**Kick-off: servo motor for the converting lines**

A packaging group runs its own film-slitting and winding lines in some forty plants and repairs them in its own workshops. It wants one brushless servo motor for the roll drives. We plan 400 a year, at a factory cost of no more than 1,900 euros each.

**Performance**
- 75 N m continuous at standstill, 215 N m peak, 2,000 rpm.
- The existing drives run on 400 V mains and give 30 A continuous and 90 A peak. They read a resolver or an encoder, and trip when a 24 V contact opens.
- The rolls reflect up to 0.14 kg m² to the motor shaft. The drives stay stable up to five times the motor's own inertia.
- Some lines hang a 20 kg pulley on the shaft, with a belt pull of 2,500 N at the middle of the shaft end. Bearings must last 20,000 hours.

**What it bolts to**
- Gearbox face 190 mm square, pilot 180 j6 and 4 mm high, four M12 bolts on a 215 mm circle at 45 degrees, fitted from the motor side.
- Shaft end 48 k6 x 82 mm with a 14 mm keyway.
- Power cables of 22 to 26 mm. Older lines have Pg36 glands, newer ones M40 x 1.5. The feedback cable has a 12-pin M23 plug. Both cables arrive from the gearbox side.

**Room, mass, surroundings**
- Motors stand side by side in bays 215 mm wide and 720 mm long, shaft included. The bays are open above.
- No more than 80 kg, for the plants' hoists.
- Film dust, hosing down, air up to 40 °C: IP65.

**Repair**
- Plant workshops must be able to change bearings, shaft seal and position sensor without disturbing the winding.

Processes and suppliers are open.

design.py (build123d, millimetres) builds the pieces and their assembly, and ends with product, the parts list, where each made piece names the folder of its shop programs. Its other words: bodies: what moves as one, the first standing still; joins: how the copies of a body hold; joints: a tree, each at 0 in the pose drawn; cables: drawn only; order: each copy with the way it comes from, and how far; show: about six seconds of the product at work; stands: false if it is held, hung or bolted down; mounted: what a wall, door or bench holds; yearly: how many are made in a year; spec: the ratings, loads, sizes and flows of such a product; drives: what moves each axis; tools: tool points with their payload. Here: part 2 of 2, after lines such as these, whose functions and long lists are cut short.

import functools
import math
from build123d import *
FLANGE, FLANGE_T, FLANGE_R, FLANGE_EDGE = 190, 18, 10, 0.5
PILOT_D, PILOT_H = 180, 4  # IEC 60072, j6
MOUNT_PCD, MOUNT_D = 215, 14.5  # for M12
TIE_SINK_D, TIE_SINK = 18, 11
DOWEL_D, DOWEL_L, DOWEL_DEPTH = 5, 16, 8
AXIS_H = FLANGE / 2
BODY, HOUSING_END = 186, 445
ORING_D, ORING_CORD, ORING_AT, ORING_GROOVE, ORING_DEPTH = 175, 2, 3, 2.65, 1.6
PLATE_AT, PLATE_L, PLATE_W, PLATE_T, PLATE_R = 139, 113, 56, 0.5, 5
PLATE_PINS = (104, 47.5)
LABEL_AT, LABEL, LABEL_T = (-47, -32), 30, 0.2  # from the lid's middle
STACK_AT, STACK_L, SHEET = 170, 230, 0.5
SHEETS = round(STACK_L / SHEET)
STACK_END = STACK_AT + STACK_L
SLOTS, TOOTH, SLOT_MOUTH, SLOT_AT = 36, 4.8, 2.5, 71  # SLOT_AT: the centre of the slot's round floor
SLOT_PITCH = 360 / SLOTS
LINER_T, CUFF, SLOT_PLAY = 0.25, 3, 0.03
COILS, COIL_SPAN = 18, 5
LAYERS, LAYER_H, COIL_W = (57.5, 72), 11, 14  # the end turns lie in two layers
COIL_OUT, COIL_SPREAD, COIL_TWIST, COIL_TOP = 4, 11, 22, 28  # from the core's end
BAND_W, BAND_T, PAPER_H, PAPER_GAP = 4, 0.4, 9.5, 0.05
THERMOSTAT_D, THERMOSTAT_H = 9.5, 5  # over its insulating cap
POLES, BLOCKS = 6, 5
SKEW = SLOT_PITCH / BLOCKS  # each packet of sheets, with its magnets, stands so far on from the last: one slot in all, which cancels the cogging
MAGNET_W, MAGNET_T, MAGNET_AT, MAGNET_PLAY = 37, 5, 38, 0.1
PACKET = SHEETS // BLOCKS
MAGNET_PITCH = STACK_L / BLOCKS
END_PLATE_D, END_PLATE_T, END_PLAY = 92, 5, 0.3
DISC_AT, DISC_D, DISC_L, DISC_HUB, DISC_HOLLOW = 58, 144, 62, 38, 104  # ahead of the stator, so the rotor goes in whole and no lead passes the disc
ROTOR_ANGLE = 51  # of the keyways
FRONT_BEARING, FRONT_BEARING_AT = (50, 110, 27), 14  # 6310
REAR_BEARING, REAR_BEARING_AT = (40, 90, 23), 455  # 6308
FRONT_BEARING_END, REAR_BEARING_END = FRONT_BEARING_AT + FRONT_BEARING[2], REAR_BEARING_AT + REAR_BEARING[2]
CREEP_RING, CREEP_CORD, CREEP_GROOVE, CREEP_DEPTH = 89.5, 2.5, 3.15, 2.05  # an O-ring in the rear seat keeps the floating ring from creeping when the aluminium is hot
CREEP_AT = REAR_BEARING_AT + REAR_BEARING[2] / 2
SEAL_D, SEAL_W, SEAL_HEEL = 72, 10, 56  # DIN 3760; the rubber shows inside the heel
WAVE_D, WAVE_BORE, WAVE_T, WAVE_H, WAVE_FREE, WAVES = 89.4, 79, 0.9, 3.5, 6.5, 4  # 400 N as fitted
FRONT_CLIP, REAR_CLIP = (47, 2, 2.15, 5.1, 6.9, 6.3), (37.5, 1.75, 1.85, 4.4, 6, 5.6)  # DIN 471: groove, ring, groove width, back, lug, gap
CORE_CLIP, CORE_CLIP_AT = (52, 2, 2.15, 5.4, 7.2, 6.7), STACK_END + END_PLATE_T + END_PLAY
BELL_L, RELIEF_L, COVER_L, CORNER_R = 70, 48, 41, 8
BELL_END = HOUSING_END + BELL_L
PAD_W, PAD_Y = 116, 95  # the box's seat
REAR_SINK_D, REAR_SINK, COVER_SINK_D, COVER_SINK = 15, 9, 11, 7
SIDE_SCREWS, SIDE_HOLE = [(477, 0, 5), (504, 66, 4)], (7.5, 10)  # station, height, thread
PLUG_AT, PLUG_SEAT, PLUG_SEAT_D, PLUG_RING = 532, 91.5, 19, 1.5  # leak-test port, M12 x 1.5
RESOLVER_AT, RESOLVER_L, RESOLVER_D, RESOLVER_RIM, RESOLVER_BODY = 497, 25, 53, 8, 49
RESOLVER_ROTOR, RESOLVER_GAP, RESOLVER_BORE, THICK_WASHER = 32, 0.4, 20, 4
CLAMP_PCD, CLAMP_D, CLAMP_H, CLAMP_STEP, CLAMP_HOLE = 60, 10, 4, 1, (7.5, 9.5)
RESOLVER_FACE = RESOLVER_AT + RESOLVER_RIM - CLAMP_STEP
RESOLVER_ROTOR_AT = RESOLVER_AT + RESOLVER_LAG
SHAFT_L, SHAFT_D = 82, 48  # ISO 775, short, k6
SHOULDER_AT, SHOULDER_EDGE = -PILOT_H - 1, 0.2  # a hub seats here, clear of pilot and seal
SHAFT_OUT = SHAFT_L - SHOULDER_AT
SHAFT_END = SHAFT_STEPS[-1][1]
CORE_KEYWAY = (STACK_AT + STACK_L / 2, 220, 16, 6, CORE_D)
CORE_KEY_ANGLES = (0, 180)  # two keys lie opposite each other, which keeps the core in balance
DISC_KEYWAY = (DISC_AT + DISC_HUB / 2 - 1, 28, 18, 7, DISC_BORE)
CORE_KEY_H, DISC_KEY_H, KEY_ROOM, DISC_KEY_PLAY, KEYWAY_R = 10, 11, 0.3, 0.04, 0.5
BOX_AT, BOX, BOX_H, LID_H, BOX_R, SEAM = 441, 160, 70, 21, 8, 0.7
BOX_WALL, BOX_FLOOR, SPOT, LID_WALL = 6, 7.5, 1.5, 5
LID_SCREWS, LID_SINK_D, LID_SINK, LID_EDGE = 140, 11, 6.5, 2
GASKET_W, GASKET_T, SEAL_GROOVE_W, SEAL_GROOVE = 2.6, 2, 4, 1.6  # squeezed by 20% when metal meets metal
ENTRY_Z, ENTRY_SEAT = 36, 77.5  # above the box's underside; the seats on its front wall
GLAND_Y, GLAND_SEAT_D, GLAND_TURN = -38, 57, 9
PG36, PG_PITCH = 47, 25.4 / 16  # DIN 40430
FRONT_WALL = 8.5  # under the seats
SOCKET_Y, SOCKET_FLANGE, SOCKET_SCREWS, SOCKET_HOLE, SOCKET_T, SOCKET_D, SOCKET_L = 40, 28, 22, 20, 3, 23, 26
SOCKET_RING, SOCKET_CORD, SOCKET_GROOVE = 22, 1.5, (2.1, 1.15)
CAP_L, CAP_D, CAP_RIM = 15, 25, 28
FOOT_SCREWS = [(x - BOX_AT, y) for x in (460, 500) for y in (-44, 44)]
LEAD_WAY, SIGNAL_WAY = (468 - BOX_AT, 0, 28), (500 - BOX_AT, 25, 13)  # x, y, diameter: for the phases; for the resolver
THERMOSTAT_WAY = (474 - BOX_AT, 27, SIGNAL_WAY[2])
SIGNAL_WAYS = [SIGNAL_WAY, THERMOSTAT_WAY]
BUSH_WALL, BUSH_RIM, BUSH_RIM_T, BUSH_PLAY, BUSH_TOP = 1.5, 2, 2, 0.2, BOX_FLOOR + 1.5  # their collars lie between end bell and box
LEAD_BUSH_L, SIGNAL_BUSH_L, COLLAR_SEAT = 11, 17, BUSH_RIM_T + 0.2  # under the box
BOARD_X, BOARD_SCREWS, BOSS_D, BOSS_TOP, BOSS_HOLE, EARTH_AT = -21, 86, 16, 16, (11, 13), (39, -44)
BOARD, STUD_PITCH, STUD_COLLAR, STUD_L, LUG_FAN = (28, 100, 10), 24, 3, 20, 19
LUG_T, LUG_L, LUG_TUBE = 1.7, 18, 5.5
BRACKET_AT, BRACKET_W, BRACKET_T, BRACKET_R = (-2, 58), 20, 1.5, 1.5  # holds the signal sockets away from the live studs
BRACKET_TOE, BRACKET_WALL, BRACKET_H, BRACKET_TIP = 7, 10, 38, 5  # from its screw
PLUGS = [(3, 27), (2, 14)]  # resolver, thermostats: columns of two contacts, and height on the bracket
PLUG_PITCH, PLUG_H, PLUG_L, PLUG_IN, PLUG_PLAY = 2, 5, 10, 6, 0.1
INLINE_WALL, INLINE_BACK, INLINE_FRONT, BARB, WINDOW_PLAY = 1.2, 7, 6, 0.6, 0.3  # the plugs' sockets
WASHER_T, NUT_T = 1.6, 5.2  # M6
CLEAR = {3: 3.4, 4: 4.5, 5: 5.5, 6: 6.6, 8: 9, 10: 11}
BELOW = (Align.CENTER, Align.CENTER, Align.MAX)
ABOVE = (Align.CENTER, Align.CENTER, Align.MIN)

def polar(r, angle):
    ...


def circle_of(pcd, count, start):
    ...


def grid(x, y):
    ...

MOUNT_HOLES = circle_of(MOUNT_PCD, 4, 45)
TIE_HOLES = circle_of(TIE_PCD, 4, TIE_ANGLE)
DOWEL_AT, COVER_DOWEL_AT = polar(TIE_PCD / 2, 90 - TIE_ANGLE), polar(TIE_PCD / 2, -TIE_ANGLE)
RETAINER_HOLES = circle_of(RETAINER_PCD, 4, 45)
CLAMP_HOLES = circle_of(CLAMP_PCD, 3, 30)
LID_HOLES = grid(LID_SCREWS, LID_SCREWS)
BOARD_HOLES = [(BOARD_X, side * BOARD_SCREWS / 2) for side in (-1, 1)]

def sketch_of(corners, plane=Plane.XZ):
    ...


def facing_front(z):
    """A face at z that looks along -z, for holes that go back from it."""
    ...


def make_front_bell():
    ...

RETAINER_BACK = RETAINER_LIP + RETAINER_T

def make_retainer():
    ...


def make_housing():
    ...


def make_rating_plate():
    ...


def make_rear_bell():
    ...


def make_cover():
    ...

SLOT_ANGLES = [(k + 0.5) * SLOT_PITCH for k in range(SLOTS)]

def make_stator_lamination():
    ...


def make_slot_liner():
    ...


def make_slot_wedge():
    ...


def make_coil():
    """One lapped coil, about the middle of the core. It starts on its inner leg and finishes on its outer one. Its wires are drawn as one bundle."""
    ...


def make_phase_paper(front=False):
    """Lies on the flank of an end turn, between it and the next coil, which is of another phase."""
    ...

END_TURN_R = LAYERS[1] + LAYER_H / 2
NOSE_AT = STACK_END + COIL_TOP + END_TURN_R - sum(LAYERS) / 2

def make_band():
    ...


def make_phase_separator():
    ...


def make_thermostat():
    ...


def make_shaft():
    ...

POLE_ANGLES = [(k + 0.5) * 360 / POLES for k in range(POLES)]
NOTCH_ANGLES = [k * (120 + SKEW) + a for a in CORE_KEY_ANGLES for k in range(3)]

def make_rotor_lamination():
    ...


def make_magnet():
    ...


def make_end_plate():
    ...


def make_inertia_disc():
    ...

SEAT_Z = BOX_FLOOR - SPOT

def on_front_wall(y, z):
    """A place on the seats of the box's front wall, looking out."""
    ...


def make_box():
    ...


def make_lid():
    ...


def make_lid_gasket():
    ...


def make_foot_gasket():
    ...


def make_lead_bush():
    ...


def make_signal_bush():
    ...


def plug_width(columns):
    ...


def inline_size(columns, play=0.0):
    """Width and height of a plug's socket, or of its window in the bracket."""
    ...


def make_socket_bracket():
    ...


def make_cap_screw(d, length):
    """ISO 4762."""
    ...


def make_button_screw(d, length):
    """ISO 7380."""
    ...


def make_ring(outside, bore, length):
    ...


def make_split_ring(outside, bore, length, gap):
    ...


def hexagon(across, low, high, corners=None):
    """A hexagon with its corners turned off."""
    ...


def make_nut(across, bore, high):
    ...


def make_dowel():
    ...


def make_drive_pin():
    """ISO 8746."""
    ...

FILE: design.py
def make_key(keyway, high):
    with BuildPart() as key:
        with BuildSketch():
            SlotOverall(keyway[1], keyway[2])
        extrude(amount=high)
        chamfer(key.faces().sort_by(Axis.Z)[0].edges() + key.faces().sort_by(Axis.Z)[-1].edges(), 0.5)
    return key.part


def make_circlip(groove, thick, _, back, lug, gap):
    inner, across = groove / 2, gap / 2 + 2.5
    with BuildPart() as ring:
        with BuildSketch():
            with Locations((0, 0.2 * back)):
                Circle(inner + 0.8 * back)
            with Locations((-across, -0.6 * inner), (across, -0.6 * inner)):
                Rectangle(5, inner + lug, align=(Align.CENTER, Align.MAX))
            Circle(inner + lug, mode=Mode.INTERSECT)
            Circle(inner, mode=Mode.SUBTRACT)
            Rectangle(gap, inner + 2 * lug, align=(Align.CENTER, Align.MAX), mode=Mode.SUBTRACT)
            down = math.sqrt((inner + lug - 2.5) ** 2 - across ** 2)
            with Locations((-across, -down), (across, -down)):
                Circle(1.25, mode=Mode.SUBTRACT)
        extrude(amount=thick)
    return ring.part


def make_inner_ring(bore, outside, width):
    room = (outside - bore) / 2
    with BuildPart() as ring:
        revolve(sketch_of([(bore / 2, 0, 1.5), (bore / 2 + 0.31 * room, 0), (bore / 2 + 0.31 * room, width), (bore / 2, width, 1.5)]), Axis.Z)
        with Locations((0, 0, width / 2)):
            Torus((bore + outside) / 4, 0.31 * room + 0.03, mode=Mode.SUBTRACT)
    return ring.part


def make_outer_ring(bore, outside, width):
    """With both shields; balls and cage are drawn as one ring."""
    room = (outside - bore) / 2
    land, lip = outside / 2 - 0.25 * room, bore / 2 + 0.31 * room + 0.03
    side = [(outside / 2, 0, 1.5), (land, 0), (land, 0.8), (lip, 0.8), (lip, 2.3), (land, 2.3)]
    with BuildPart() as ring:
        revolve(sketch_of(side + [(r, width - z, *rest) for r, z, *rest in side[::-1]]), Axis.Z)
        with Locations((0, 0, width / 2)):
            Torus((bore + outside) / 4, 0.31 * room)
    return ring.part


def make_wave_spring():
    def crest_line(r):
        wave = (WAVE_H - WAVE_T) / 2
        return Edge.make_spline([(*polar(r, a), wave + wave * math.cos(math.radians(WAVES * a))) for a in range(0, 360, 9)], periodic=True)

    with BuildPart() as spring:
        extrude(Face.make_surface_from_curves(crest_line(WAVE_BORE / 2), crest_line(WAVE_D / 2)), amount=WAVE_T, dir=(0, 0, 1))
    return spring.part


def make_oring(bore, cord):
    with BuildPart() as ring:
        Torus((bore + cord) / 2, cord / 2)
    return ring.part


def make_seal_shell():
    r = SEAL_D / 2
    with BuildPart() as shell:
        revolve(sketch_of([(r - 1.8, 0), (r, 0, 0.5), (r, SEAL_W), (r - 1.8, SEAL_W)]), Axis.Z)
    return shell.part


def make_seal_washer():
    r, heel = SEAL_D / 2 - 1.8, SEAL_HEEL / 2
    with BuildPart() as washer:
        revolve(sketch_of([(heel, 0.4), (r, 0.4), (r, SEAL_W - 1), (r - 1, SEAL_W - 1), (r - 1, 1.6), (heel, 1.6)]), Axis.Z)
    return washer.part


def make_seal_lip():
    r, heel = FRONT_BEARING[0] / 2, SEAL_HEEL / 2
    with BuildPart() as lip:
        revolve(sketch_of([(r + 0.6, 0.6), (heel, 0.6), (heel, 1.6), (heel + 2, 1.6), (heel + 2, 2.6), (r + 3, 2.8), (r + 2.4, 5), (r + 3.4, 6.6), (r + 3.2, 9), (r + 1.8, 9), (r, 7.2), (r + 1.6, 3)]), Axis.Z)
    return lip.part


def make_resolver_stator():
    bore, rim = RESOLVER_ROTOR / 2 + RESOLVER_GAP, RESOLVER_D / 2 - 0.02
    with BuildPart() as stator:
        revolve(sketch_of([(bore, 0), (rim - 0.6, 0), (rim, 0.6), (rim, RESOLVER_RIM), (RESOLVER_BODY / 2, RESOLVER_RIM), (RESOLVER_BODY / 2, RESOLVER_L), (bore, RESOLVER_L)]), Axis.Z)
    return stator.part


def make_resolver_clamp():
    """Its toe, toward -x, lies on the resolver's rim and its heel on the end bell; the screw pulls between them."""
    with BuildPart() as clamp:
        Cylinder(CLAMP_D / 2, CLAMP_H, align=ABOVE)
        Hole(CLEAR[3] / 2)
        with Locations((0.3 * CLAMP_D, 0, 0)):
            Box(CLAMP_D, CLAMP_D, CLAMP_STEP, align=(Align.MAX, Align.CENTER, Align.MIN), mode=Mode.SUBTRACT)
    return clamp.part


def make_test_plug():
    """DIN 908 M12 x 1.5."""
    with BuildPart() as plug:
        revolve(sketch_of([(0, -12), (5, -12), (6, -11), (6, -2.25), (4.8, -2.25), (4.8, 0), (8.5, 0), (8.5, 2.5), (8, 3), (0, 3)]), Axis.Z)
        with BuildSketch(Plane.XY.offset(3)):
            RegularPolygon(3, 6, major_radius=False)
        extrude(amount=-7, mode=Mode.SUBTRACT)
    return plug.part


# The gland, outward from its seat on the box: a Pg36 to M40 adapter on its sealing washer, another washer, the body and its dome nut
GLAND_AF, GLAND_CORNERS, M40, GLAND_BORE = 50, 56, 40, 32
ADAPTER_H, GLAND_WASHER, GLAND_HEX, GLAND_NECK, GLAND_L, GLAND_THREAD = 5, 2, 5.5, 45, 42, 8
ADAPTER_WASHER = 1
GLAND_AT = ADAPTER_H + GLAND_WASHER
DOME_AT = GLAND_AT + GLAND_HEX + 2


def make_adapter():
    with BuildPart() as adapter:
        add(hexagon(GLAND_AF, 0, ADAPTER_H, GLAND_CORNERS))
        Cylinder(PG36 / 2, FRONT_WALL, align=BELOW)
        Hole(M40 / 2)
    return adapter.part


def make_gland_body():
    with BuildPart() as body:
        add(hexagon(GLAND_AF, GLAND_AT, GLAND_AT + GLAND_HEX, GLAND_CORNERS))
        revolve(sketch_of([(0, GLAND_AT - GLAND_THREAD), (M40 / 2, GLAND_AT - GLAND_THREAD), (M40 / 2, GLAND_AT + 1), (GLAND_NECK / 2, GLAND_AT + 1), (GLAND_NECK / 2, 28), (0, 28)]), Axis.Z)
        with Locations((0, 0, 28)):
            CounterBoreHole(GLAND_BORE / 2, M40 / 2, 28 - DOME_AT)
    return body.part


def make_gland_insert():
    with BuildPart() as insert:
        revolve(sketch_of([(GLAND_BORE / 2 - 2, DOME_AT), (M40 / 2 - 0.05, DOME_AT), (M40 / 2 - 0.05, GLAND_L - 8), (GLAND_BORE / 2 + 0.5, GLAND_L - 3), (GLAND_BORE / 2 - 2, GLAND_L - 6)]), Axis.Z)
    return insert.part


def make_gland_nut():
    r, mouth = GLAND_AF / 2 - 0.4, GLAND_BORE / 2 + 0.5
    with BuildPart() as nut:
        add(hexagon(GLAND_AF, 27, 33, GLAND_CORNERS - 1))
        revolve(sketch_of([(0, DOME_AT), (r, DOME_AT, 1), (r, GLAND_L, 6.5), (0, GLAND_L)]), Axis.Z)
        revolve(sketch_of([(0, DOME_AT), (GLAND_NECK / 2, DOME_AT), (GLAND_NECK / 2, 30), (M40 / 2, GLAND_L - 8), (mouth, GLAND_L - 3), (mouth, GLAND_L - 0.7), (mouth + 0.7, GLAND_L), (0, GLAND_L)]), Axis.Z, mode=Mode.SUBTRACT)
    return nut.part


# M23 signal receptacle, 12 pins
SOCKET_BACK, SOCKET_BORE = 10, 17
CONTACTS = circle_of(12, 9, 10) + circle_of(4.4, 3, 30)


def make_socket_shell():
    r = SOCKET_D / 2
    with BuildPart() as shell:
        with BuildSketch():
            RectangleRounded(SOCKET_FLANGE, SOCKET_FLANGE, 3)
            with Locations(*grid(SOCKET_SCREWS, SOCKET_SCREWS)):
                Circle(1.6, mode=Mode.SUBTRACT)
        extrude(amount=SOCKET_T)
        revolve(sketch_of([(0, -SOCKET_BACK), (SOCKET_HOLE / 2 - 0.2, -SOCKET_BACK), (SOCKET_HOLE / 2 - 0.2, 1), (r, 1), (r, 7), (r - 1, 7), (r - 1, 10), (r, 10), (r, SOCKET_L - 0.7), (r - 0.7, SOCKET_L), (0, SOCKET_L)]), Axis.Z)
        with Locations((0, 0, SOCKET_L)):
            CounterBoreHole(SOCKET_BORE / 2, r - 1.5, 13)
            with Locations((0, r - 1.5, -2)):
                Box(2, 2, 11, align=BELOW)  # the key
        Cylinder(SOCKET_BORE / 2 + 0.6, SOCKET_T, align=ABOVE, mode=Mode.SUBTRACT)  # catches the insert
        add(make_ring(SOCKET_RING + SOCKET_CORD + SOCKET_GROOVE[0], SOCKET_RING + SOCKET_CORD - SOCKET_GROOVE[0], SOCKET_GROOVE[1]), mode=Mode.SUBTRACT)
    return shell.part


def make_socket_insert():
    with BuildPart() as insert:
        with Locations((0, 0, -SOCKET_BACK)):
            Cylinder(SOCKET_BORE / 2, SOCKET_BACK + 12, align=ABOVE)
        Cylinder(SOCKET_BORE / 2 + 0.6, SOCKET_T, align=ABOVE)
        with Locations(*CONTACTS):
            Cylinder(0.5, 20, align=ABOVE)
            Cylinder(1, SOCKET_BACK + 3, align=BELOW)
    return insert.part


def make_dust_cap():
    with BuildPart() as cap:
        revolve(sketch_of([(0, 0), (SOCKET_D / 2, 0), (SOCKET_D / 2, 2 - CAP_L), (CAP_D / 2 - 0.2, 2 - CAP_L), (CAP_D / 2, 0.8), (CAP_RIM / 2, 0.8), (CAP_RIM / 2, 2), (CAP_D / 2 - 0.5, 2), (CAP_D / 2 - 1, 1.2), (0, 1.2)]), Axis.Z)
    return cap.part


STUDS = [-STUD_PITCH, 0, STUD_PITCH]


def make_terminal_board():
    with BuildPart() as board:
        with BuildSketch():
            RectangleRounded(*BOARD[:2], 5)
        extrude(amount=BOARD[2])
        with Locations((0, 0, BOARD[2])):
            with GridLocations(0, STUD_PITCH, 1, 4):
                Box(BOARD[0], 2, STUD_L, align=ABOVE)  # barriers on both sides of each phase
            with GridLocations(0, BOARD_SCREWS, 1, 2):
                Hole(CLEAR[5] / 2)
            with GridLocations(0, STUD_PITCH, 1, 3):
                Hole(3, BOARD[2] - 3)
    return board.part


def make_terminal_stud():
    with BuildPart() as stud:
        Cylinder(6, STUD_COLLAR, align=ABOVE)
        Cylinder(3, STUD_L, align=ABOVE)
        Cylinder(3, BOARD[2] - 3, align=BELOW)
    return stud.part


def make_lug():
    with BuildPart() as lug:
        with BuildSketch():
            Circle(5)
            with Locations((5.5, 0)):
                Rectangle(11, LUG_TUBE - 0.5)
            Circle(3.2, mode=Mode.SUBTRACT)
        extrude(amount=LUG_T)
        with BuildSketch(Plane.YZ.offset(LUG_L - 8)):
            with Locations((0, LUG_TUBE / 2 + 0.1)):
                Circle(LUG_TUBE / 2)
        extrude(amount=8)
    return lug.part


def plug_ridges(grow):
    """A plug's key below and its latch above, grown by their play; z = 0 is the plug's nose."""
    with BuildPart() as ridges:
        with Locations((0, -PLUG_H / 2, 0)):
            Box(1.2 + 2 * grow, 2 * (BARB + grow), PLUG_IN, align=ABOVE)
        with Locations((0, PLUG_H / 2, 0)):
            add(extrude(sketch_of([(-0.5, 2 - grow), (0, 2 - grow), (BARB + grow, 3.5), (BARB + grow, 4 + grow), (-0.5, 4 + grow)], Plane.YZ), 1.2 + grow, both=True, mode=Mode.PRIVATE))
    return ridges.part


def make_plug(columns):
    """A crimp housing that passes through a signal bush."""
    with BuildPart() as plug:
        Box(plug_width(columns), PLUG_H, PLUG_L, align=ABOVE)
        add(plug_ridges(0))
    return plug.part


def make_inline_socket(columns):
    """Its collar lies on the bracket at z = 0."""
    width, high = inline_size(columns)
    floor, catch = INLINE_FRONT - PLUG_IN, BRACKET_T + 0.1
    with BuildPart() as socket:
        with Locations((0, 0, -INLINE_BACK)):
            Box(width, high, INLINE_BACK + INLINE_FRONT, align=ABOVE)
        Box(width + 2 * INLINE_WALL, high, INLINE_WALL, align=BELOW)
        barbs = [(width / 2 + BARB, catch), (width / 2, catch + 3), (-width / 2, catch + 3), (-width / 2 - BARB, catch)]
        extrude(sketch_of(barbs), 1.5, both=True)
        with Locations((0, 0, floor)):
            Box(plug_width(columns) + 2 * PLUG_PLAY, PLUG_H + 2 * PLUG_PLAY, PLUG_IN, align=ABOVE, mode=Mode.SUBTRACT)
            add(plug_ridges(PLUG_PLAY), mode=Mode.SUBTRACT)
    return socket.part


def make_label():
    with BuildPart() as label:
        Box(LABEL, LABEL, LABEL_T, align=ABOVE)
    return label.part


# ---------------------------------------------------------------- places
MOTOR = Location(Plane((0, 0, AXIS_H), x_dir=(0, 1, 0), z_dir=(1, 0, 0)))
IN_BOX = Location((BOX_AT, 0, AXIS_H + PAD_Y))
BOARD_TOP = BOSS_TOP + BOARD[2]
LUG_Z = BOARD_TOP + STUD_COLLAR
COIL_ANGLES = [(2 * k + 1) * SLOT_PITCH for k in range(COILS)]
THERMOSTAT_ANGLES, THERMOSTAT_AT = COIL_ANGLES[:3], STACK_END + COIL_TOP - 1  # one in each phase, on the coils at the star point
GLAND = IN_BOX * on_front_wall(GLAND_Y, ENTRY_Z) * Location((0, 0, ADAPTER_WASHER), (0, 0, GLAND_TURN))
SOCKET = IN_BOX * on_front_wall(SOCKET_Y, ENTRY_Z)


def at(station, x=0, y=0, turn=0):
    return MOTOR * Location((x, y, station), (0, 0, turn))


def from_front(station, x, y):
    return MOTOR * facing_front(station)(x, y)


def on_rotor(station, turn=0):
    return at(station, turn=ROTOR_ANGLE + turn)


def packet_skew(packet):
    return (packet - BLOCKS // 2) * SKEW


def in_rotor_core(sheet):
    """A rotor sheet, with those notches on the keys which give its packet's skew."""
    step = sheet // PACKET - BLOCKS // 2
    over = step > 0
    return on_rotor(STACK_AT + (sheet + over) * SHEET) * Rot(180 * over, 0, 0) * Rot(0, 0, -NOTCH_ANGLES[abs(step)])


def on_side(station, y, out):
    return Location((station, -out, AXIS_H + y), (90, 0, 0))


def in_keyway(keyway, turn=0):
    return on_rotor(keyway[0], turn) * Location((keyway[4] / 2 - keyway[3], 0, 0), (0, 90, 0))


def in_box(x, y, z, turn=0):
    return IN_BOX * Location((x, y, z), (0, 0, turn))


def on_bracket(z, back=0.0):
    """A window of the bracket, looking to the rear."""
    return in_box(*BRACKET_AT, BOSS_TOP) * Location(Plane((BRACKET_WALL + back, 0, z), x_dir=(0, 1, 0), z_dir=(1, 0, 0)))


def lug_turn(y):
    return -LUG_FAN * y / STUD_PITCH


if __name__ == "__main__":
    stator_lamination, rotor_lamination, magnet = make_stator_lamination(), make_rotor_lamination(), make_magnet()
    liner, wedge, coil, band, separator = make_slot_liner(), make_slot_wedge(), make_coil(), make_band(), make_phase_separator()
    front_paper, rear_paper, thermostat, signal_bush = make_phase_paper(front=True), make_phase_paper(), make_thermostat(), make_signal_bush()
    end_plate, oring, dowel, pin, clamp = make_end_plate(), make_oring(ORING_D, ORING_CORD), make_dowel(), make_drive_pin(), make_resolver_clamp()
    stud, lug, washer, nut = make_terminal_stud(), make_lug(), make_ring(12, 6.4, WASHER_T), make_nut(10, 6, NUT_T)
    screw, lock_washer = functools.cache(make_cap_screw), make_split_ring(11.8, 6.1, WASHER_T, 0.5)
    assembly = Compound(children=[
        at(FLANGE_T) * make_housing(),  # Housing-1
        *[at(STACK_AT + k * SHEET) * stator_lamination for k in range(SHEETS)],  # Stator lamination
        *[at(STACK_AT - CUFF, turn=a) * liner for a in SLOT_ANGLES],  # Slot liner
        *[at(STACK_AT - CUFF, turn=a) * wedge for a in SLOT_ANGLES],  # Slot wedge
        *[at(STACK_AT + STACK_L / 2, turn=a) * coil for a in COIL_ANGLES],  # Stator coil
        *[at(STACK_AT + STACK_L / 2, turn=a) * front_paper for a in COIL_ANGLES],  # Front phase paper
        *[at(STACK_AT + STACK_L / 2, turn=a) * rear_paper for a in COIL_ANGLES],  # Rear phase paper
        *[at(z) * separator for z in (STACK_AT - (COIL_SPREAD + COIL_TOP) / 2, STACK_END + (COIL_SPREAD + COIL_TOP) / 2)],  # Phase separator
        *[at(z) * band for z in (STACK_AT - COIL_TWIST + BAND_W / 2 - 0.3, STACK_END + COIL_TWIST - BAND_W / 2 + 0.3)],  # Lacing tape
        *[at(THERMOSTAT_AT, turn=a) * Location((END_TURN_R, 0, 0), (0, 90, 0)) * thermostat for a in THERMOSTAT_ANGLES],  # Thermostat
        on_rotor(0) * make_shaft(),  # Shaft-1
        *[in_keyway(CORE_KEYWAY, a) * make_key(CORE_KEYWAY, CORE_KEY_H) for a in CORE_KEY_ANGLES],  # Core key
        *[on_rotor(z) * end_plate for z in (STACK_AT - END_PLATE_T, STACK_END)],  # Rotor end plate
        *[in_rotor_core(k) * rotor_lamination for k in range(SHEETS)],  # Rotor lamination
        *[on_rotor(STACK_AT + k * MAGNET_PITCH, a + packet_skew(k)) * Pos(MAGNET_AT + MAGNET_PLAY, 0, MAGNET_PLAY) * magnet for k in range(BLOCKS) for a in POLE_ANGLES],  # Rotor magnet
        on_rotor(CORE_CLIP_AT) * make_circlip(*CORE_CLIP),  # Core circlip-1
        in_keyway(DISC_KEYWAY) * make_key(DISC_KEYWAY, DISC_KEY_H),  # Disc key-1
        on_rotor(DISC_AT) * make_inertia_disc(),  # Inertia disc-1
        at(0) * make_front_bell(),  # Front end bell-1
        at(FRONT_BEARING_AT) * make_inner_ring(*FRONT_BEARING),  # Front bearing inner ring-1
        at(FRONT_BEARING_AT) * make_outer_ring(*FRONT_BEARING),  # Front bearing outer ring-1
        on_rotor(FRONT_BEARING_AT - FRONT_CLIP[1]) * make_circlip(*FRONT_CLIP),  # Front circlip-1
        at(FRONT_BEARING_END) * make_retainer(),  # Bearing retainer-1
        *[at(FRONT_BEARING_END + RETAINER_BACK, *p) * make_button_screw(6, 16) for p in RETAINER_HOLES],  # Retainer screw
        at(-PILOT_H) * make_seal_shell(),  # Shaft seal shell-1
        at(-PILOT_H) * make_seal_washer(),  # Shaft seal washer-1
        at(-PILOT_H) * make_seal_lip(),  # Shaft seal lip-1
        *[from_front(TIE_SINK, *p) * screw(10, 30) for p in TIE_HOLES],  # Front screw
        *[at(z) * oring for z in (FLANGE_T - ORING_AT, HOUSING_END + ORING_AT, BELL_END - ORING_AT)],  # O-ring
        *[at(z - DOWEL_DEPTH, *p) * dowel for z, p in ((FLANGE_T, DOWEL_AT), (HOUSING_END, DOWEL_AT), (BELL_END, COVER_DOWEL_AT))],  # Dowel
        at(HOUSING_END) * make_rear_bell(),  # Rear end bell-1
        at(REAR_BEARING_AT) * make_inner_ring(*REAR_BEARING),  # Rear bearing inner ring-1
        at(REAR_BEARING_AT) * make_outer_ring(*REAR_BEARING),  # Rear bearing outer ring-1
        on_rotor(REAR_BEARING_END) * make_circlip(*REAR_CLIP),  # Rear circlip-1
        at(REAR_BEARING_END) * make_wave_spring(),  # Wave spring washer-1
        at(CREEP_AT) * make_oring(CREEP_RING, CREEP_CORD),  # Anti-creep ring-1
        *[at(BELL_END - REAR_SINK, *p) * screw(8, 80) for p in TIE_HOLES],  # Rear screw
        at(RESOLVER_AT) * make_resolver_stator(),  # Resolver stator-1
        on_rotor(RESOLVER_ROTOR_AT) * make_ring(RESOLVER_ROTOR, RESOLVER_BORE, RESOLVER_L),  # Resolver rotor-1
        on_rotor(RESOLVER_ROTOR_AT + RESOLVER_L) * make_ring(23, 8.4, THICK_WASHER),  # Resolver washer-1
        on_rotor(RESOLVER_ROTOR_AT + RESOLVER_L + THICK_WASHER) * screw(8, 20),  # Resolver screw-1
        *[at(RESOLVER_FACE, x, y, math.degrees(math.atan2(y, x))) * clamp for x, y in CLAMP_HOLES],  # Resolver clamp
        *[at(RESOLVER_FACE + CLAMP_H, *p) * screw(3, 10) for p in CLAMP_HOLES],  # Clamp screw
        at(BELL_END) * make_cover(),  # Rear cover-1
        *[at(BELL_END + COVER_L - COVER_SINK, *p) * screw(6, 45) for p in MOUNT_HOLES],  # Cover screw
        on_side(PLUG_AT, 0, PLUG_SEAT) * make_ring(15.5, 12.2, PLUG_RING),  # Sealing ring-1
        on_side(PLUG_AT, 0, PLUG_SEAT + PLUG_RING) * make_test_plug(),  # Test plug-1
        on_side(*SIDE_SCREWS[0][:2], BODY / 2) * make_button_screw(5, 6),  # Large side screw-1
        on_side(*SIDE_SCREWS[1][:2], BODY / 2) * make_button_screw(4, 6),  # Small side screw-1
        on_side(PLATE_AT, 0, BODY / 2) * make_rating_plate(),  # Rating plate-1
        *[on_side(PLATE_AT + x, y, BODY / 2 + PLATE_T) * pin for x, y in grid(*PLATE_PINS)],  # Drive pin
        in_box(0, 0, (SEAL_GROOVE - GASKET_T) / 2) * make_foot_gasket(),  # Box gasket-1
        in_box(0, 0, 0) * make_box(),  # Terminal box-1
        *[in_box(*p, SEAT_Z) * washer for p in FOOT_SCREWS],  # Box washer
        *[in_box(*p, SEAT_Z + WASHER_T) * screw(6, 16) for p in FOOT_SCREWS],  # Box screw
        in_box(*LEAD_WAY[:2], BUSH_RIM_T - COLLAR_SEAT) * make_lead_bush(),  # Lead bush-1
        *[in_box(x, y, BUSH_RIM_T - COLLAR_SEAT) * signal_bush for x, y, _ in SIGNAL_WAYS],  # Signal bush
        in_box(*BRACKET_AT, BOSS_TOP) * make_socket_bracket(),  # Socket bracket-1
        in_box(*BRACKET_AT, BOSS_TOP + BRACKET_T) * screw(5, 10),  # Bracket screw-1
        on_bracket(PLUGS[0][1]) * make_inline_socket(PLUGS[0][0]),  # Resolver socket-1
        on_bracket(PLUGS[1][1]) * make_inline_socket(PLUGS[1][0]),  # Thermostat socket-1
        on_bracket(PLUGS[0][1], INLINE_FRONT - PLUG_IN) * make_plug(PLUGS[0][0]),  # Resolver plug-1
        on_bracket(PLUGS[1][1], INLINE_FRONT - PLUG_IN) * make_plug(PLUGS[1][0]),  # Thermostat plug-1
        in_box(BOARD_X, 0, BOSS_TOP) * make_terminal_board(),  # Terminal board-1
        *[in_box(*p, BOARD_TOP) * screw(5, 18) for p in BOARD_HOLES],  # Board screw
        *[in_box(BOARD_X, y, BOARD_TOP) * stud for y in STUDS],  # Terminal stud
        *[in_box(BOARD_X, y, LUG_Z, lug_turn(y)) * lug for y in STUDS],  # Ring terminal
        *[in_box(BOARD_X, y, LUG_Z + LUG_T) * washer for y in STUDS],  # Terminal washer
        *[in_box(BOARD_X, y, LUG_Z + LUG_T + WASHER_T) * lock_washer for y in STUDS],  # Terminal lock washer
        *[in_box(BOARD_X, y, LUG_Z + LUG_T + 2 * WASHER_T) * nut for y in STUDS],  # Terminal nut
        in_box(*EARTH_AT, BOSS_TOP) * washer,  # Earth washer-1
        in_box(*EARTH_AT, BOSS_TOP + WASHER_T) * lock_washer,  # Earth lock washer-1
        in_box(*EARTH_AT, BOSS_TOP + 2 * WASHER_T) * screw(6, 12),  # Earth screw-1
        GLAND * Pos(0, 0, -ADAPTER_WASHER) * make_ring(GLAND_AF + 4, PG36 + 0.2, ADAPTER_WASHER),  # Adapter washer-1
        GLAND * make_adapter(),  # Gland adapter-1
        GLAND * Pos(0, 0, ADAPTER_H) * make_ring(GLAND_AF + 3, M40 + 0.2, GLAND_WASHER),  # Gland washer-1
        GLAND * make_gland_body(),  # Gland body-1
        GLAND * make_gland_insert(),  # Gland insert-1
        GLAND * make_gland_nut(),  # Gland dome nut-1
        SOCKET * make_socket_shell(),  # Feedback socket-1
        SOCKET * Pos(0, 0, SOCKET_GROOVE[1] / 2) * make_oring(SOCKET_RING, SOCKET_CORD),  # Socket O-ring-1
        SOCKET * make_socket_insert(),  # Feedback socket insert-1
        *[SOCKET * Pos(*p, SOCKET_T) * screw(3, 8) for p in grid(SOCKET_SCREWS, SOCKET_SCREWS)],  # Socket screw
        SOCKET * Pos(0, 0, SOCKET_L) * make_dust_cap(),  # Dust cap-1
        in_box(0, 0, BOX_H + (SEAL_GROOVE - GASKET_T) / 2) * make_lid_gasket(),  # Lid gasket-1
        in_box(0, 0, BOX_H) * make_lid(),  # Lid-1
        *[in_box(*p, BOX_H + LID_H - LID_SINK) * screw(6, 25) for p in LID_HOLES],  # Lid screw
        in_box(*LABEL_AT, BOX_H + LID_H) * make_label(),  # Lid label-1
    ])


# ---------------------------------------------------------------- wiring
def round_axis(r, angle, station, out=0.0, along=0.0, back=0.0):
    """A point of a lead by radius, angle and station, heading outward, round the axis and back."""
    (y, z), (cos, sin) = polar(r, angle), polar(1, angle)
    return ["frame", [station, y, AXIS_H + z], [back, out * cos - along * sin, out * sin + along * cos]]


def point(station, y, z, heading):
    """A point of a lead, with z from the axis."""
    return ["frame", [station, y, AXIS_H + z], list(heading)]


BACK, FORWARD, UP, DOWN = (1, 0, 0), (-1, 0, 0), (0, 0, 1), (0, 0, -1)
LEAD_D, LINK_D, WIRE_D, SLEEVED_D = 5, 4, 1.4, 2
LEAD_BEND, LEAD_Z = 3.2 * LEAD_D, 68
NOSE_R = sum(LAYERS) / 2


def coil_end(k, leaving):
    """The radius and station of the end by which the current enters or leaves a coil.
    Even coils are entered at their start, odd ones at their finish: the coils of a phase lie under north and south poles in turn."""
    first = k if leaving else k - 3  # a link keeps to one of four lanes
    out = (LINK_D + 0.2) * (1 + first // 2 % 2) * (-1 if first % 2 else 1)
    return NOSE_R + out, STACK_END + COIL_TOP + math.sqrt((END_TURN_R - NOSE_R) ** 2 - out ** 2)

def phase_lead(k):
    """From the first coil of a phase, up through the bush, to its lug."""
    side, first = k - 1, 5 - k
    y, turn, rise = side * (LEAD_D + 1), lug_turn(STUDS[k]), BOX_AT + LEAD_WAY[0] + 5
    dx, dy = polar(1, turn)
    lug = (BOX_AT + BOARD_X + LUG_L * dx, STUDS[k] + LUG_L * dy, PAD_Y + LUG_Z + LUG_TUBE / 2)
    r, station = coil_end(first, False)
    return [round_axis(r, COIL_ANGLES[first], station, back=1, along=0.6 * side),
            point(rise, y, LEAD_Z + LEAD_BEND, UP), point(rise, y, lug[2] - LEAD_BEND, UP),
            point(rise - LEAD_BEND * dx, y - LEAD_BEND * dy, lug[2], (-dx, -dy, 0)), point(*lug, (-dx, -dy, 0))]


def link(first, last, star=False):
    """A sleeved link behind the end turns. Within a phase it joins finish to finish or start to start."""
    (r, z), (r_end, z_end) = coil_end(first, True), coil_end(last, star)
    a, b = (COIL_ANGLES[0] + k * 2 * SLOT_PITCH for k in (first, last))
    return [round_axis(r, a, z + LINK_D / 2, along=1, back=0.3), round_axis((r + r_end) / 2, (a + b) / 2, NOSE_AT + LINK_D / 2 + 1 + star * LINK_D, along=1), round_axis(r_end, b, z_end + LINK_D / 2, along=1, back=-0.3)]


def at_plug(plug, k, back, ahead):
    """Where a wire runs into a contact, so far behind the bracket's wall."""
    columns, z = PLUGS[plug]
    station = BOX_AT + BRACKET_AT[0] + BRACKET_WALL + back
    y, high = BRACKET_AT[1] + (k // 2 - (columns - 1) / 2) * PLUG_PITCH, PAD_Y + BOSS_TOP + z + (k % 2 - 0.5) * PLUG_PITCH
    return [point(station + run, y, high, FORWARD) for run in sorted((ahead, 0), reverse=True)]


def to_plug(plug, k):
    return at_plug(plug, k, INLINE_FRONT - PLUG_IN + PLUG_L, 4)


def pigtail(plug, k, contact):
    """Crimped on the bench, from an in-line socket to a contact of the feedback socket."""
    y, z = CONTACTS[contact]
    end = BOX_AT - ENTRY_SEAT + SOCKET_BACK + 3
    return [*at_plug(plug, k, -INLINE_BACK, -18), *(point(end + run, SOCKET_Y - y, PAD_Y + ENTRY_Z + z, FORWARD) for run in (4, 0))]


def resolver_wire(k):
    """Excitation, sine and cosine, two wires each."""
    dx, dy = (k % 2 - 0.5) * (WIRE_D + 0.2), (k // 2 - 1) * (WIRE_D + 0.2)
    x, y = BOX_AT + SIGNAL_WAY[0] + dx, SIGNAL_WAY[1] + dy
    return [round_axis(RESOLVER_BODY / 2, 75 - 4 * (k // 2 - 1), BELL_END + dx, out=1), point(x, y, 76, UP), point(x, y, PAD_Y + BOX_FLOOR + 6, UP),
            point(x - 8, y + 20, PAD_Y + BOSS_TOP + PLUGS[0][1] - 4 + dx, (-0.6, 0.7, 0.4)), *to_plug(0, k)]


def on_thermostat(k, side, way):
    """A lead's root on the rim of a thermostat."""
    r = END_TURN_R + THERMOSTAT_H / 2
    return round_axis(r, THERMOSTAT_ANGLES[k] + side * math.degrees(THERMOSTAT_D / 2 / r), THERMOSTAT_AT, along=way)


def thermostat_wire(k):
    """From the first and the last of the three thermostats, through a bush of their own, to their plug."""
    x, y, r = BOX_AT + THERMOSTAT_WAY[0] + (k - 0.5) * (SLEEVED_D + 0.2), THERMOSTAT_WAY[1], END_TURN_R + THERMOSTAT_H / 2
    start = [round_axis(r, THERMOSTAT_ANGLES[2 - 2 * k], THERMOSTAT_AT + THERMOSTAT_D / 2, back=1), round_axis(r - 1, THERMOSTAT_ANGLES[2 - 2 * k] + 7, NOSE_AT + 1, along=1, back=0.3)]
    behind = [round_axis(r - 1, THERMOSTAT_ANGLES[2], NOSE_AT + 6, along=1, back=0.3)] * k
    return [*start, *behind, point(x - 12, y + 4, LEAD_Z - 2 * k, (1, -0.4, 0)), point(x, y, LEAD_Z + 9, UP), point(x, y, PAD_Y + BOX_FLOOR + 3, UP),
            point(x + 3, y + 19, PAD_Y + BOSS_TOP + PLUGS[1][1] - 2 + 2 * k, (0, 1, 0.2)), *to_plug(1, 3 * k)]


def names(piece, count):
    return [f"{piece}-{k + 1}" for k in range(count)]


def put(copies, way=None, travel=None, **more):
    copies = [copies] if isinstance(copies, str) else copies
    return {"put": copies, **({"from": list(way), "travel": travel} if way else {}), **more}


def made(folder, material, finish, **more):
    return {"folder": folder, "material": material, "finish": finish, **more}


def bought(name, material, finish, grams, **more):
    return {"bought": name, "material": material, "finish": finish, "grams": grams, **more}


def thread(male, d, pitch, start, end):
    return {"male": male, "d": d, "pitch": pitch, "from": [0, 0, start], "to": [0, 0, end]}


def screws(name, finish="zinc steel"):
    return {"bought": name, "finish": finish}


BLACK, NEAR = "#151515 paint", (0, -1, 0)
STATOR_SHEETS, ROTOR_SHEETS, MAGNETS = names("Stator lamination", SHEETS), names("Rotor lamination", SHEETS), names("Rotor magnet", POLES * BLOCKS)
LINERS, WEDGES, WINDING = names("Slot liner", SLOTS), names("Slot wedge", SLOTS), names("Stator coil", COILS)
GREASE = "polyurea motor grease for 160 C"
FRONT_BEARING_NAME, REAR_BEARING_NAME = f"deep groove ball bearing 6310-2Z C3, 50 x 110 x 27, {GREASE}", f"deep groove ball bearing 6308-2Z C3, 40 x 90 x 23, {GREASE}"
SEAL_NAME, RESOLVER_NAME = "rotary shaft seal 50 x 72 x 10, type C, FKM", "frameless resolver size 21, single speed, 7 V 5 kHz"
GLAND_NAME, SOCKET_NAME = "brass EMC cable gland M40 x 1.5, cable 19 to 28 mm, IP68", "M23 flange receptacle, 12 pins, 160 V 7 A, IP67"
PAPER_NAME, FRONT_PAPERS, REAR_PAPERS = "aramid phase insulating paper, class H", names("Front phase paper", COILS), names("Rear phase paper", COILS)
BOARD_NAME, LOCK_WASHER_NAME = "motor terminal board with barriers, 3 studs M6, 690 V 63 A", "spring lock washer DIN 127 B M6, 11.8 x 1.6"

product = {
    "name": "Brushless servo motor, 190 frame, 75 N m",
    "yearly": 400,
    "pieces": {
        "Housing": made("housing", "aluminium 6063-T6", BLACK),
        "Front end bell": made("front_bell", "aluminium A356", "aluminium"),
        "Rear end bell": made("rear_bell", "aluminium A356", BLACK),
        "Rear cover": made("cover", "aluminium A356", BLACK),
        "Terminal box": made("box", "aluminium A356", BLACK),
        "Lid": made("lid", "aluminium A356", BLACK),
        "Shaft": made("shaft", "steel C45", "ground steel"),
        "Stator lamination": made("stator_lamination", "electrical steel M400-50A", "steel"),
        "Rotor lamination": made("rotor_lamination", "electrical steel M400-50A", "steel"),
        "Rotor end plate": made("end_plate", "stainless steel 304", "stainless steel"),
        "Inertia disc": made("inertia_disc", "steel C45", "blackened steel"),
        "Bearing retainer": made("retainer", "mild steel S235", "zinc steel"),
        "Socket bracket": made("socket_bracket", "stainless steel 304", "stainless steel"),
        "Lead bush": made("lead_bush", "PTFE", "white plastic"),
        "Signal bush": made("signal_bush", "PTFE", "white plastic"),
        "Box gasket": made("foot_gasket", "rubber FKM", "black rubber"),
        "Lid gasket": made("lid_gasket", "rubber NBR", "black rubber"),
        "Rating plate": made("rating_plate", "aluminium 5052-H32", "#b98a35 paint"),
        "Stator coil": bought("enamelled copper winding wire 1.32 mm, class H, 11 turns of four", "copper", "copper", 365),  # only the wire is bought: the maker winds, laces and impregnates the coils
        "Slot liner": bought("aramid paper slot liner 0.25, class H, sold cut and creased, 236 long", "aramid paper", "#efe6c8 plastic", 2.9),
        "Slot wedge": bought("aramid paper U slot wedge 0.38, class H, 236 long", "aramid paper", "#e2cf9a plastic", 1.2, flexible=True),
        "Front phase paper": bought(PAPER_NAME, "aramid paper", "#efe6c8 plastic", 0.3, flexible=True),
        "Rear phase paper": bought(PAPER_NAME, "aramid paper", "#efe6c8 plastic", 0.3, flexible=True),
        "Phase separator": bought("aramid insulating paper tape 16 x 0.4", "aramid paper", "#efe6c8 plastic", 2.5),
        "Lacing tape": bought("glass lacing tape 4 x 0.4", "glass fabric", "#e2cf9a plastic", 1.5),
        "Thermostat": bought("bimetal winding thermostat, 170 C, opens when hot, contacts 250 V 2.5 A, double insulating cap and sleeved leads for 4 kV", "steel", "white plastic", 2),
        "Rotor magnet": bought("NdFeB block magnet N38UH, 45.8 x 37 x 5", "neodymium", "nickel", 63.5),
        "Core circlip": bought("shaft circlip DIN 471 55 x 2, groove 52 x 2.15", "spring steel", "blackened spring steel", 11.4, flexible=True),
        "Core key": bought("parallel key DIN6885 A 16 x 10 x 220, steel C45", "steel C45", "bright steel", 271),
        "Disc key": bought("parallel key DIN6885 A 18 x 11 x 28, steel C45", "steel C45", "bright steel", 37),
        "Front bearing inner ring": bought(FRONT_BEARING_NAME, "bearing steel 100Cr6", "ground steel", 290),
        "Front bearing outer ring": bought(FRONT_BEARING_NAME, "bearing steel 100Cr6", "ground steel", 790),
        "Rear bearing inner ring": bought(REAR_BEARING_NAME, "bearing steel 100Cr6", "ground steel", 170),
        "Rear bearing outer ring": bought(REAR_BEARING_NAME, "bearing steel 100Cr6", "ground steel", 460),
        "Front circlip": bought("shaft circlip DIN 471 50 x 2, groove 47 x 2.15", "spring steel", "blackened spring steel", 9.8, flexible=True),
        "Rear circlip": bought("shaft circlip DIN 471 40 x 1.75, groove 37.5 x 1.85", "spring steel", "blackened spring steel", 6, flexible=True),
        "Wave spring washer": bought(f"wave spring washer for bearing 6308, 89.4 x 79 x 0.9, {WAVE_FREE} high when free, 400 N at {WAVE_H}", "spring steel", "bright steel", 10),
        "Shaft seal shell": bought(SEAL_NAME, "steel", "#2f9a84 paint", 28),
        "Shaft seal washer": bought(SEAL_NAME, "steel", "#6d6a5e paint", 20),
        "Shaft seal lip": bought(SEAL_NAME, "rubber FKM", "#7a3520 rubber", 8),
        "O-ring": {"bought": f"ORING {ORING_D}x{ORING_CORD}", "material": "rubber FKM"},
        "Anti-creep ring": {"bought": f"ORING {CREEP_RING}x{CREEP_CORD}", "material": "rubber FKM"},
        "Socket O-ring": {"bought": f"ORING {SOCKET_RING}x{SOCKET_CORD}"},
        "Dowel": {"bought": f"ISO2338 {DOWEL_D}x{DOWEL_L}"},
        "Resolver stator": bought(RESOLVER_NAME, "wound iron", "steel", 170),
        "Resolver rotor": bought(RESOLVER_NAME, "wound iron", "copper", 80),
        "Resolver washer": bought("heavy hardened washer DIN 6340 M8, 23 x 4", "steel C45", "blackened steel", 11.3),
        "Resolver clamp": bought("synchro clamp 10 x 4 for M3", "stainless steel 303", "stainless steel", 1.5),
        "Test plug": bought("screw plug DIN908 M12x1.5, steel, hexagon socket 6", "mild steel S235", "blackened steel", 13.4, threads=[thread(True, 12, 1.5, -2.25, -12)]),
        "Sealing ring": bought("flat sealing ring DIN 7603 12 x 15.5 x 1.5, copper, for M12", "copper, annealed", "copper", 1),
        "Drive pin": bought("grooved pin 2.5 x 8, round head, steel, ISO 8746", "mild steel", "zinc steel", 0.4),
        "Terminal board": bought(BOARD_NAME, "bakelite", "#5a3520 plastic", 45),
        "Terminal stud": bought(BOARD_NAME, "brass", "brass", 9, threads=[thread(True, 6, 1, STUD_COLLAR, STUD_L)]),
        "Ring terminal": bought("bare ring terminal 6 mm2, M6", "copper, tinned", "tin", 2.1),
        "Terminal lock washer": bought(LOCK_WASHER_NAME, "spring steel", "zinc steel", 0.9),
        "Earth lock washer": bought(LOCK_WASHER_NAME, "spring steel", "zinc steel", 0.9),
        "Gland adapter": bought("brass thread adapter Pg36 to M40 x 1.5", "brass", "nickel-plated", 90, threads=[thread(True, PG36, PG_PITCH, 0, -FRONT_WALL), thread(False, M40, 1.5, ADAPTER_H, -FRONT_WALL)]),
        "Adapter washer": bought("gland sealing washer Pg36, aramid fibre, for 150 C", "aramid fibre", "#b9bcc0 plastic", 1),
        "Gland washer": bought("gland sealing washer M40, aramid fibre, for 150 C", "aramid fibre", "#b9bcc0 plastic", 3.2),
        "Gland body": bought(GLAND_NAME, "brass", "nickel-plated", 150, threads=[thread(True, M40, 1.5, GLAND_AT, GLAND_AT - GLAND_THREAD)]),
        "Gland insert": bought(GLAND_NAME, "rubber", "black rubber", 15),
        "Gland dome nut": bought(GLAND_NAME, "brass", "nickel-plated", 110),
        "Feedback socket": bought(SOCKET_NAME, "zinc", BLACK, 40),
        "Feedback socket insert": bought(SOCKET_NAME, "PBT-GF30 V0", "grey plastic", 10),
        "Resolver plug": bought("keyed crimp plug with latch, 2 mm pitch, 6 contacts, 250 V 2 A", "PA6-GF30 V0", "white plastic", 0.5),
        "Resolver socket": bought("keyed in-line socket, snap-in, 2 mm pitch, 6 contacts, 250 V 2 A", "PA6-GF30 V0", "black plastic", 1),
        "Thermostat plug": bought("keyed crimp plug with latch, 2 mm pitch, 4 contacts, 250 V 2 A", "PA6-GF30 V0", "white plastic", 0.4),
        "Thermostat socket": bought("keyed in-line socket, snap-in, 2 mm pitch, 4 contacts, 250 V 2 A", "PA6-GF30 V0", "black plastic", 0.8),
        "Dust cap": bought("push-on dust cap for M23", "LDPE", "#e0343c plastic", 2),
        "Lid label": bought("self-adhesive film label 30 x 30", "PET", "#e6e4f0 plastic", 0.2),
        "Front screw": screws("ISO4762 M10x30", "blackened steel"),
        "Rear screw": screws("ISO4762 M8x80"),
        "Retainer screw": screws("ISO7380 M6x16"),
        "Cover screw": screws("ISO4762 M6x45"),
        "Bracket screw": screws("ISO4762 M5x10"),
        "Resolver screw": screws("ISO4762 M8x20"),
        "Clamp screw": screws("ISO4762 M3x10"),
        "Large side screw": screws("ISO7380 M5x6"),
        "Small side screw": screws("ISO7380 M4x6"),
        "Box screw": screws("ISO4762 M6x16"),
        "Box washer": screws("ISO7089 M6"),
        "Board screw": screws("ISO4762 M5x18"),
        "Terminal washer": screws("ISO7089 M6", "brass"),
        "Terminal nut": screws("ISO4032 M6", "brass"),
        "Earth screw": screws("ISO4762 M6x12"),
        "Earth washer": screws("ISO7089 M6"),
        "Socket screw": screws("ISO4762 M3x8", "blackened steel"),
        "Lid screw": screws("ISO4762 M6x25", "stainless steel"),
    },
    "bodies": {
        "frame": ["Housing-1"],
        "rotor": ["Shaft-1", *names("Core key", 2), *names("Rotor end plate", 2), *ROTOR_SHEETS, *MAGNETS, "Core circlip-1", "Disc key-1", "Inertia disc-1", "Front bearing inner ring-1", "Front circlip-1",
                  "Rear bearing inner ring-1", "Rear circlip-1", "Resolver rotor-1", "Resolver washer-1", "Resolver screw-1"],
    },
    "joins": [
        # Both cores are bonded by the strip's baking varnish. Every lamination is fast in its seat, and only the end ones are listed
        *[[a, b, "glue"] for sheets in (STATOR_SHEETS, ROTOR_SHEETS) for a, b in zip(sheets, sheets[1:])],
        *[[sheets[k], seat, how] for sheets, seat, how in ((STATOR_SHEETS, "Housing-1", "glue"), (ROTOR_SHEETS, "Shaft-1", "press")) for k in (0, -1)],
        # Resin beds the winding and epoxy the magnets, each all along the core
        *[[liner, STATOR_SHEETS[0], "glue"] for liner in LINERS],
        *[[wedge, liner, "glue"] for wedge, liner in zip(WEDGES, LINERS)],
        *[[WINDING[k], LINERS[(2 * k + side) % SLOTS], "glue"] for k in range(COILS) for side in (-2, 3)],
        *[[paper, coil, "glue"] for papers in (FRONT_PAPERS, REAR_PAPERS) for paper, coil in zip(papers, WINDING)],
        *[[tape, WINDING[0], "tie"] for tape in names("Lacing tape", 2) + names("Phase separator", 2)],
        *[[thermostat, coil, "glue"] for thermostat, coil in zip(names("Thermostat", 3), WINDING)],
        *[[magnet, ROTOR_SHEETS[k // POLES * PACKET + PACKET // 2], "glue"] for k, magnet in enumerate(MAGNETS)],
        *[[part, "Shaft-1", "press"] for part in (*names("Rotor end plate", 2), "Inertia disc-1", "Front bearing inner ring-1", "Rear bearing inner ring-1")],
        ["Front bearing outer ring-1", "Front end bell-1", "press"], ["Shaft seal shell-1", "Front end bell-1", "press"],
        ["Dowel-1", "Housing-1", "press"], ["Dowel-2", "Housing-1", "press"], ["Dowel-3", "Rear end bell-1", "press"],
        *[[pin, "Housing-1", "press"] for pin in names("Drive pin", 4)],
        *[[f"{unit} socket-1", other, "snap"] for unit in ("Resolver", "Thermostat") for other in ("Socket bracket-1", f"{unit} plug-1")],
        ["Box gasket-1", "Terminal box-1", "glue"], ["Lid gasket-1", "Lid-1", "glue"],
        # Seal shell, drive pins and dust cap are drawn at their nominal size, and are sold with their interference
        ["Dust cap-1", "Feedback socket-1", "press"], ["Lid label-1", "Lid-1", "glue"],
    ],
    "joints": [{"name": "shaft", "type": "hinge", "on": "frame", "moves": "rotor", "at": [FRONT_BEARING_AT + FRONT_BEARING[2] / 2, 0, AXIS_H], "axis": [1, 0, 0]}],
    "drives": [{"joint": "shaft", "by": [WINDING[0], MAGNETS[0]], "rated": 75, "peak": 215, "speed": 12000, "brake": False}],
    "tools": [{"on": "Shaft-1", "at": [SHOULDER_AT - SHAFT_L / 2, 0, AXIS_H], "payload_kg": 20}],
    # Power: three phases of 400 V from the drive in its cabinet (560 V bus), 30 A at stall and 90 A peak, through the gland to the studs U, V and W;
    #   leads of 6 mm2 go on to the winding, six coils in series a phase, in star, every second coil reversed. Protective earth has its own screw
    #   in the box, whose bare faces bear on end bell and lid. Fuses and the current limit are the cabinet's.
    # Resolver: 7 V, 5 kHz, 50 mA from the drive's feedback input; excitation, sine and cosine take six pins of the feedback socket, and the 6-way plug.
    # Thermostats: three in series, 24 V, 10 mA from the drive's fault input, on two pins of the feedback socket, and the 4-way plug. Their wires are double insulated.
    # No signal wire shares a bush with the phases. There is no brake; the stop circuit is the cabinet's.
    "cables": [
        *[{"d": LEAD_D, "finish": colour, "through": phase_lead(k)} for k, colour in enumerate(("brown rubber", "red rubber", "white rubber"))],
        *[{"d": LINK_D, "finish": "#e2cf9a plastic", "through": link(k, k + 3)} for k in range(3, COILS)],
        *[{"d": LINK_D, "finish": "black rubber", "through": link(k, k + 1, star=True)} for k in (COILS, COILS + 1)],
        *[{"d": WIRE_D, "finish": f"{colour} plastic", "through": way} for k, colour in enumerate(("white", "grey", "red", "black", "yellow", "blue"))
          for way in (resolver_wire(k), pigtail(0, k, (0, 1, 9, 2, 4, 3)[k]))],
        *[{"d": SLEEVED_D, "finish": "orange plastic", "through": [on_thermostat(k, 1, 1), on_thermostat(k + 1, -1, 1)]} for k in (0, 1)],
        *[{"d": SLEEVED_D, "finish": "orange plastic", "through": thermostat_wire(k)} for k in (0, 1)],
        *[{"d": WIRE_D, "finish": "orange plastic", "through": pigtail(1, 3 * k, 7 - k)} for k in (0, 1)],
    ],
    # The stator goes in on a mandrel, which centres its bore on the housing's two spigots while the epoxy cures.
    # The end plates are shrunk on at 170 C. Each packet's poles are matched to the last one's before it goes on.
    # The rotor is balanced complete, by drilling the disc and the rear end plate, and goes in on a guide fixture. The seal goes on over a sleeve.
    # Screws go in with thread locker, the front ones at 25 N m and the retainer's at 7.
    "order": [
        put("Housing-1"),
        {"group": "stator", "steps": [
            put(STATOR_SHEETS[0]), *[put(sheet, BACK, 2) for sheet in STATOR_SHEETS[1:]],
            put(LINERS, BACK, STACK_L + 10),
            *[put(coil, in_place="wound") for coil in WINDING],
            put(WEDGES, BACK, STACK_L + 50),
            put(FRONT_PAPERS + REAR_PAPERS, in_place="tied"), put(names("Phase separator", 2), in_place="wound"), put(names("Lacing tape", 2), in_place="tied"),
            *[put(f"Thermostat-{k + 1}", (0, *polar(1, a)), 20) for k, a in enumerate(THERMOSTAT_ANGLES)]]},
        put("@stator", BACK, HOUSING_END - STACK_AT + 50),
        put("Dowel-1", FORWARD, 20), put("Dowel-2", BACK, 20), put("O-ring-1", FORWARD, 20), put("O-ring-2", BACK, 20),
        {"group": "rear", "steps": [put("Rear end bell-1"), put("Wave spring washer-1", FORWARD, 45), put("Anti-creep ring-1", FORWARD, 30), put("Dowel-3", BACK, 20)]},
        put("@rear", BACK, 20), put(names("Rear screw", 4), BACK, 90),
        {"group": "rotor", "steps": [
            put("Shaft-1"), put("Rotor end plate-1", BACK, SHAFT_END - STACK_AT + 10),
            *[put(f"Core key-{k + 1}", (0, *polar(1, ROTOR_ANGLE + a)), 30) for k, a in enumerate(CORE_KEY_ANGLES)],
            *[step for k in range(BLOCKS) for step in (
                {"group": f"packet {k + 1}", "steps": [
                    put(ROTOR_SHEETS[k * PACKET]), *[put(sheet, BACK, 2) for sheet in ROTOR_SHEETS[k * PACKET + 1:(k + 1) * PACKET]],
                    put(MAGNETS[k * POLES:(k + 1) * POLES], BACK, MAGNET_PITCH + 5)]},
                put(f"@packet {k + 1}", BACK, SHAFT_END - STACK_AT - k * MAGNET_PITCH + 5))],
            put("Rotor end plate-2", BACK, SHAFT_END - STACK_END + 5), put("Core circlip-1", BACK, SHAFT_END - STACK_END),
            put("Disc key-1", (0, *polar(1, ROTOR_ANGLE)), 30), put("Inertia disc-1", FORWARD, SHAFT_OUT + DISC_AT + DISC_L + 5),
            put(["Rear bearing inner ring-1", "Rear bearing outer ring-1"], BACK, 75), put("Rear circlip-1", BACK, 50),
            {"group": "front", "steps": [
                put("Front end bell-1"), put(["Front bearing outer ring-1", "Front bearing inner ring-1"], BACK, 40),
                put("Bearing retainer-1", BACK, 20), put(names("Retainer screw", 4), BACK, 25)]},
            put("@front", FORWARD, SHAFT_OUT + 60), put("Front circlip-1", FORWARD, SHAFT_OUT + 20)]},
        put("@rotor", FORWARD, SHAFT_END + 5),
        put(names("Front screw", 4), FORWARD, 50),
        put("Resolver rotor-1", BACK, 30), put("Resolver washer-1", BACK, 10), put("Resolver screw-1", BACK, 25), put("Resolver stator-1", BACK, 40),
        put(names("Resolver clamp", 3), BACK, 30), put(names("Clamp screw", 3), BACK, 35),
        put(["Lead bush-1", *names("Signal bush", 2)], UP, 25),
        {"group": "box", "steps": [
            put("Terminal box-1"), put("Box gasket-1", DOWN, 10), put("Adapter washer-1", FORWARD, 10), put("Gland adapter-1", FORWARD, 25), put("Gland washer-1", FORWARD, 10),
            put(["Gland body-1", "Gland insert-1", "Gland dome nut-1"], FORWARD, 25),
            put("Socket O-ring-1", FORWARD, 10), put(["Feedback socket-1", "Feedback socket insert-1"], FORWARD, 25), put(names("Socket screw", 4), FORWARD, 40),
            put(["Terminal board-1", *names("Terminal stud", 3)], UP, 70), put(names("Board screw", 2), UP, 70),
            put("Socket bracket-1", UP, 70), put("Bracket screw-1", UP, 70),
            *[put(f"{unit} socket-1", path=[[-10, 0, 0], [0, 0, 50]]) for unit in ("Thermostat", "Resolver")],
            put("Earth washer-1", UP, 70), put("Earth lock washer-1", UP, 70), put("Earth screw-1", UP, 70)]},
        put("@box", UP, 30), put(names("Box washer", 4), UP, 70), put(names("Box screw", 4), UP, 90),
        *[put(f"{unit} plug-1", path=[[10, 0, 0], [0, 0, 50]]) for unit in ("Thermostat", "Resolver")],
        put(names("Ring terminal", 3), UP, 50), put(names("Terminal washer", 3), UP, 50), put(names("Terminal lock washer", 3), UP, 50), put(names("Terminal nut", 3), UP, 50),
        {"group": "cover", "steps": [put("Rear cover-1"), put("O-ring-3", FORWARD, 20), put("Sealing ring-1", NEAR, 10), put("Test plug-1", NEAR, 20)]},
        put("@cover", BACK, 35), put(names("Cover screw", 4), BACK, 60),
        {"group": "lid", "steps": [put("Lid-1"), put("Lid gasket-1", DOWN, 10)]},
        put("@lid", UP, 20), put(names("Lid screw", 4), UP, 40),
        put(["Shaft seal shell-1", "Shaft seal washer-1", "Shaft seal lip-1"], FORWARD, SHAFT_OUT + 15),
        put(["Large side screw-1", "Small side screw-1"], NEAR, 15), put("Rating plate-1", NEAR, 10), put(names("Drive pin", 4), NEAR, 15),
        put("Lid label-1", UP, 10), put("Dust cap-1", FORWARD, 20),
    ],
    "show": [{"move": {"shaft": 90}, "seconds": 0.8}, {"move": {"shaft": 270}, "seconds": 1}, {"move": {"shaft": 1350}, "seconds": 2.4, "steady": True}, {"move": {"shaft": 720}, "seconds": 1.8}],
    "stands": False, "mounted": ["Front end bell-1"],
    "spec": {
        "size": [SHAFT_OUT + BELL_END + COVER_L, FLANGE, AXIS_H + PAD_Y + BOX_H + LID_H],
        "grams": 67000,
        "volts": 400, "ip": 65,
        "mates": [["Front end bell-1", f"PCD {MOUNT_PCD}"]],
        "loads": [{"joint": "shaft", "newton_metres": 215}, {"on": "Shaft-1", "newtons": 2500, "way": [0, 0, -1], "at": [SHOULDER_AT - SHAFT_L / 2, 0, AXIS_H]}],
    },
}
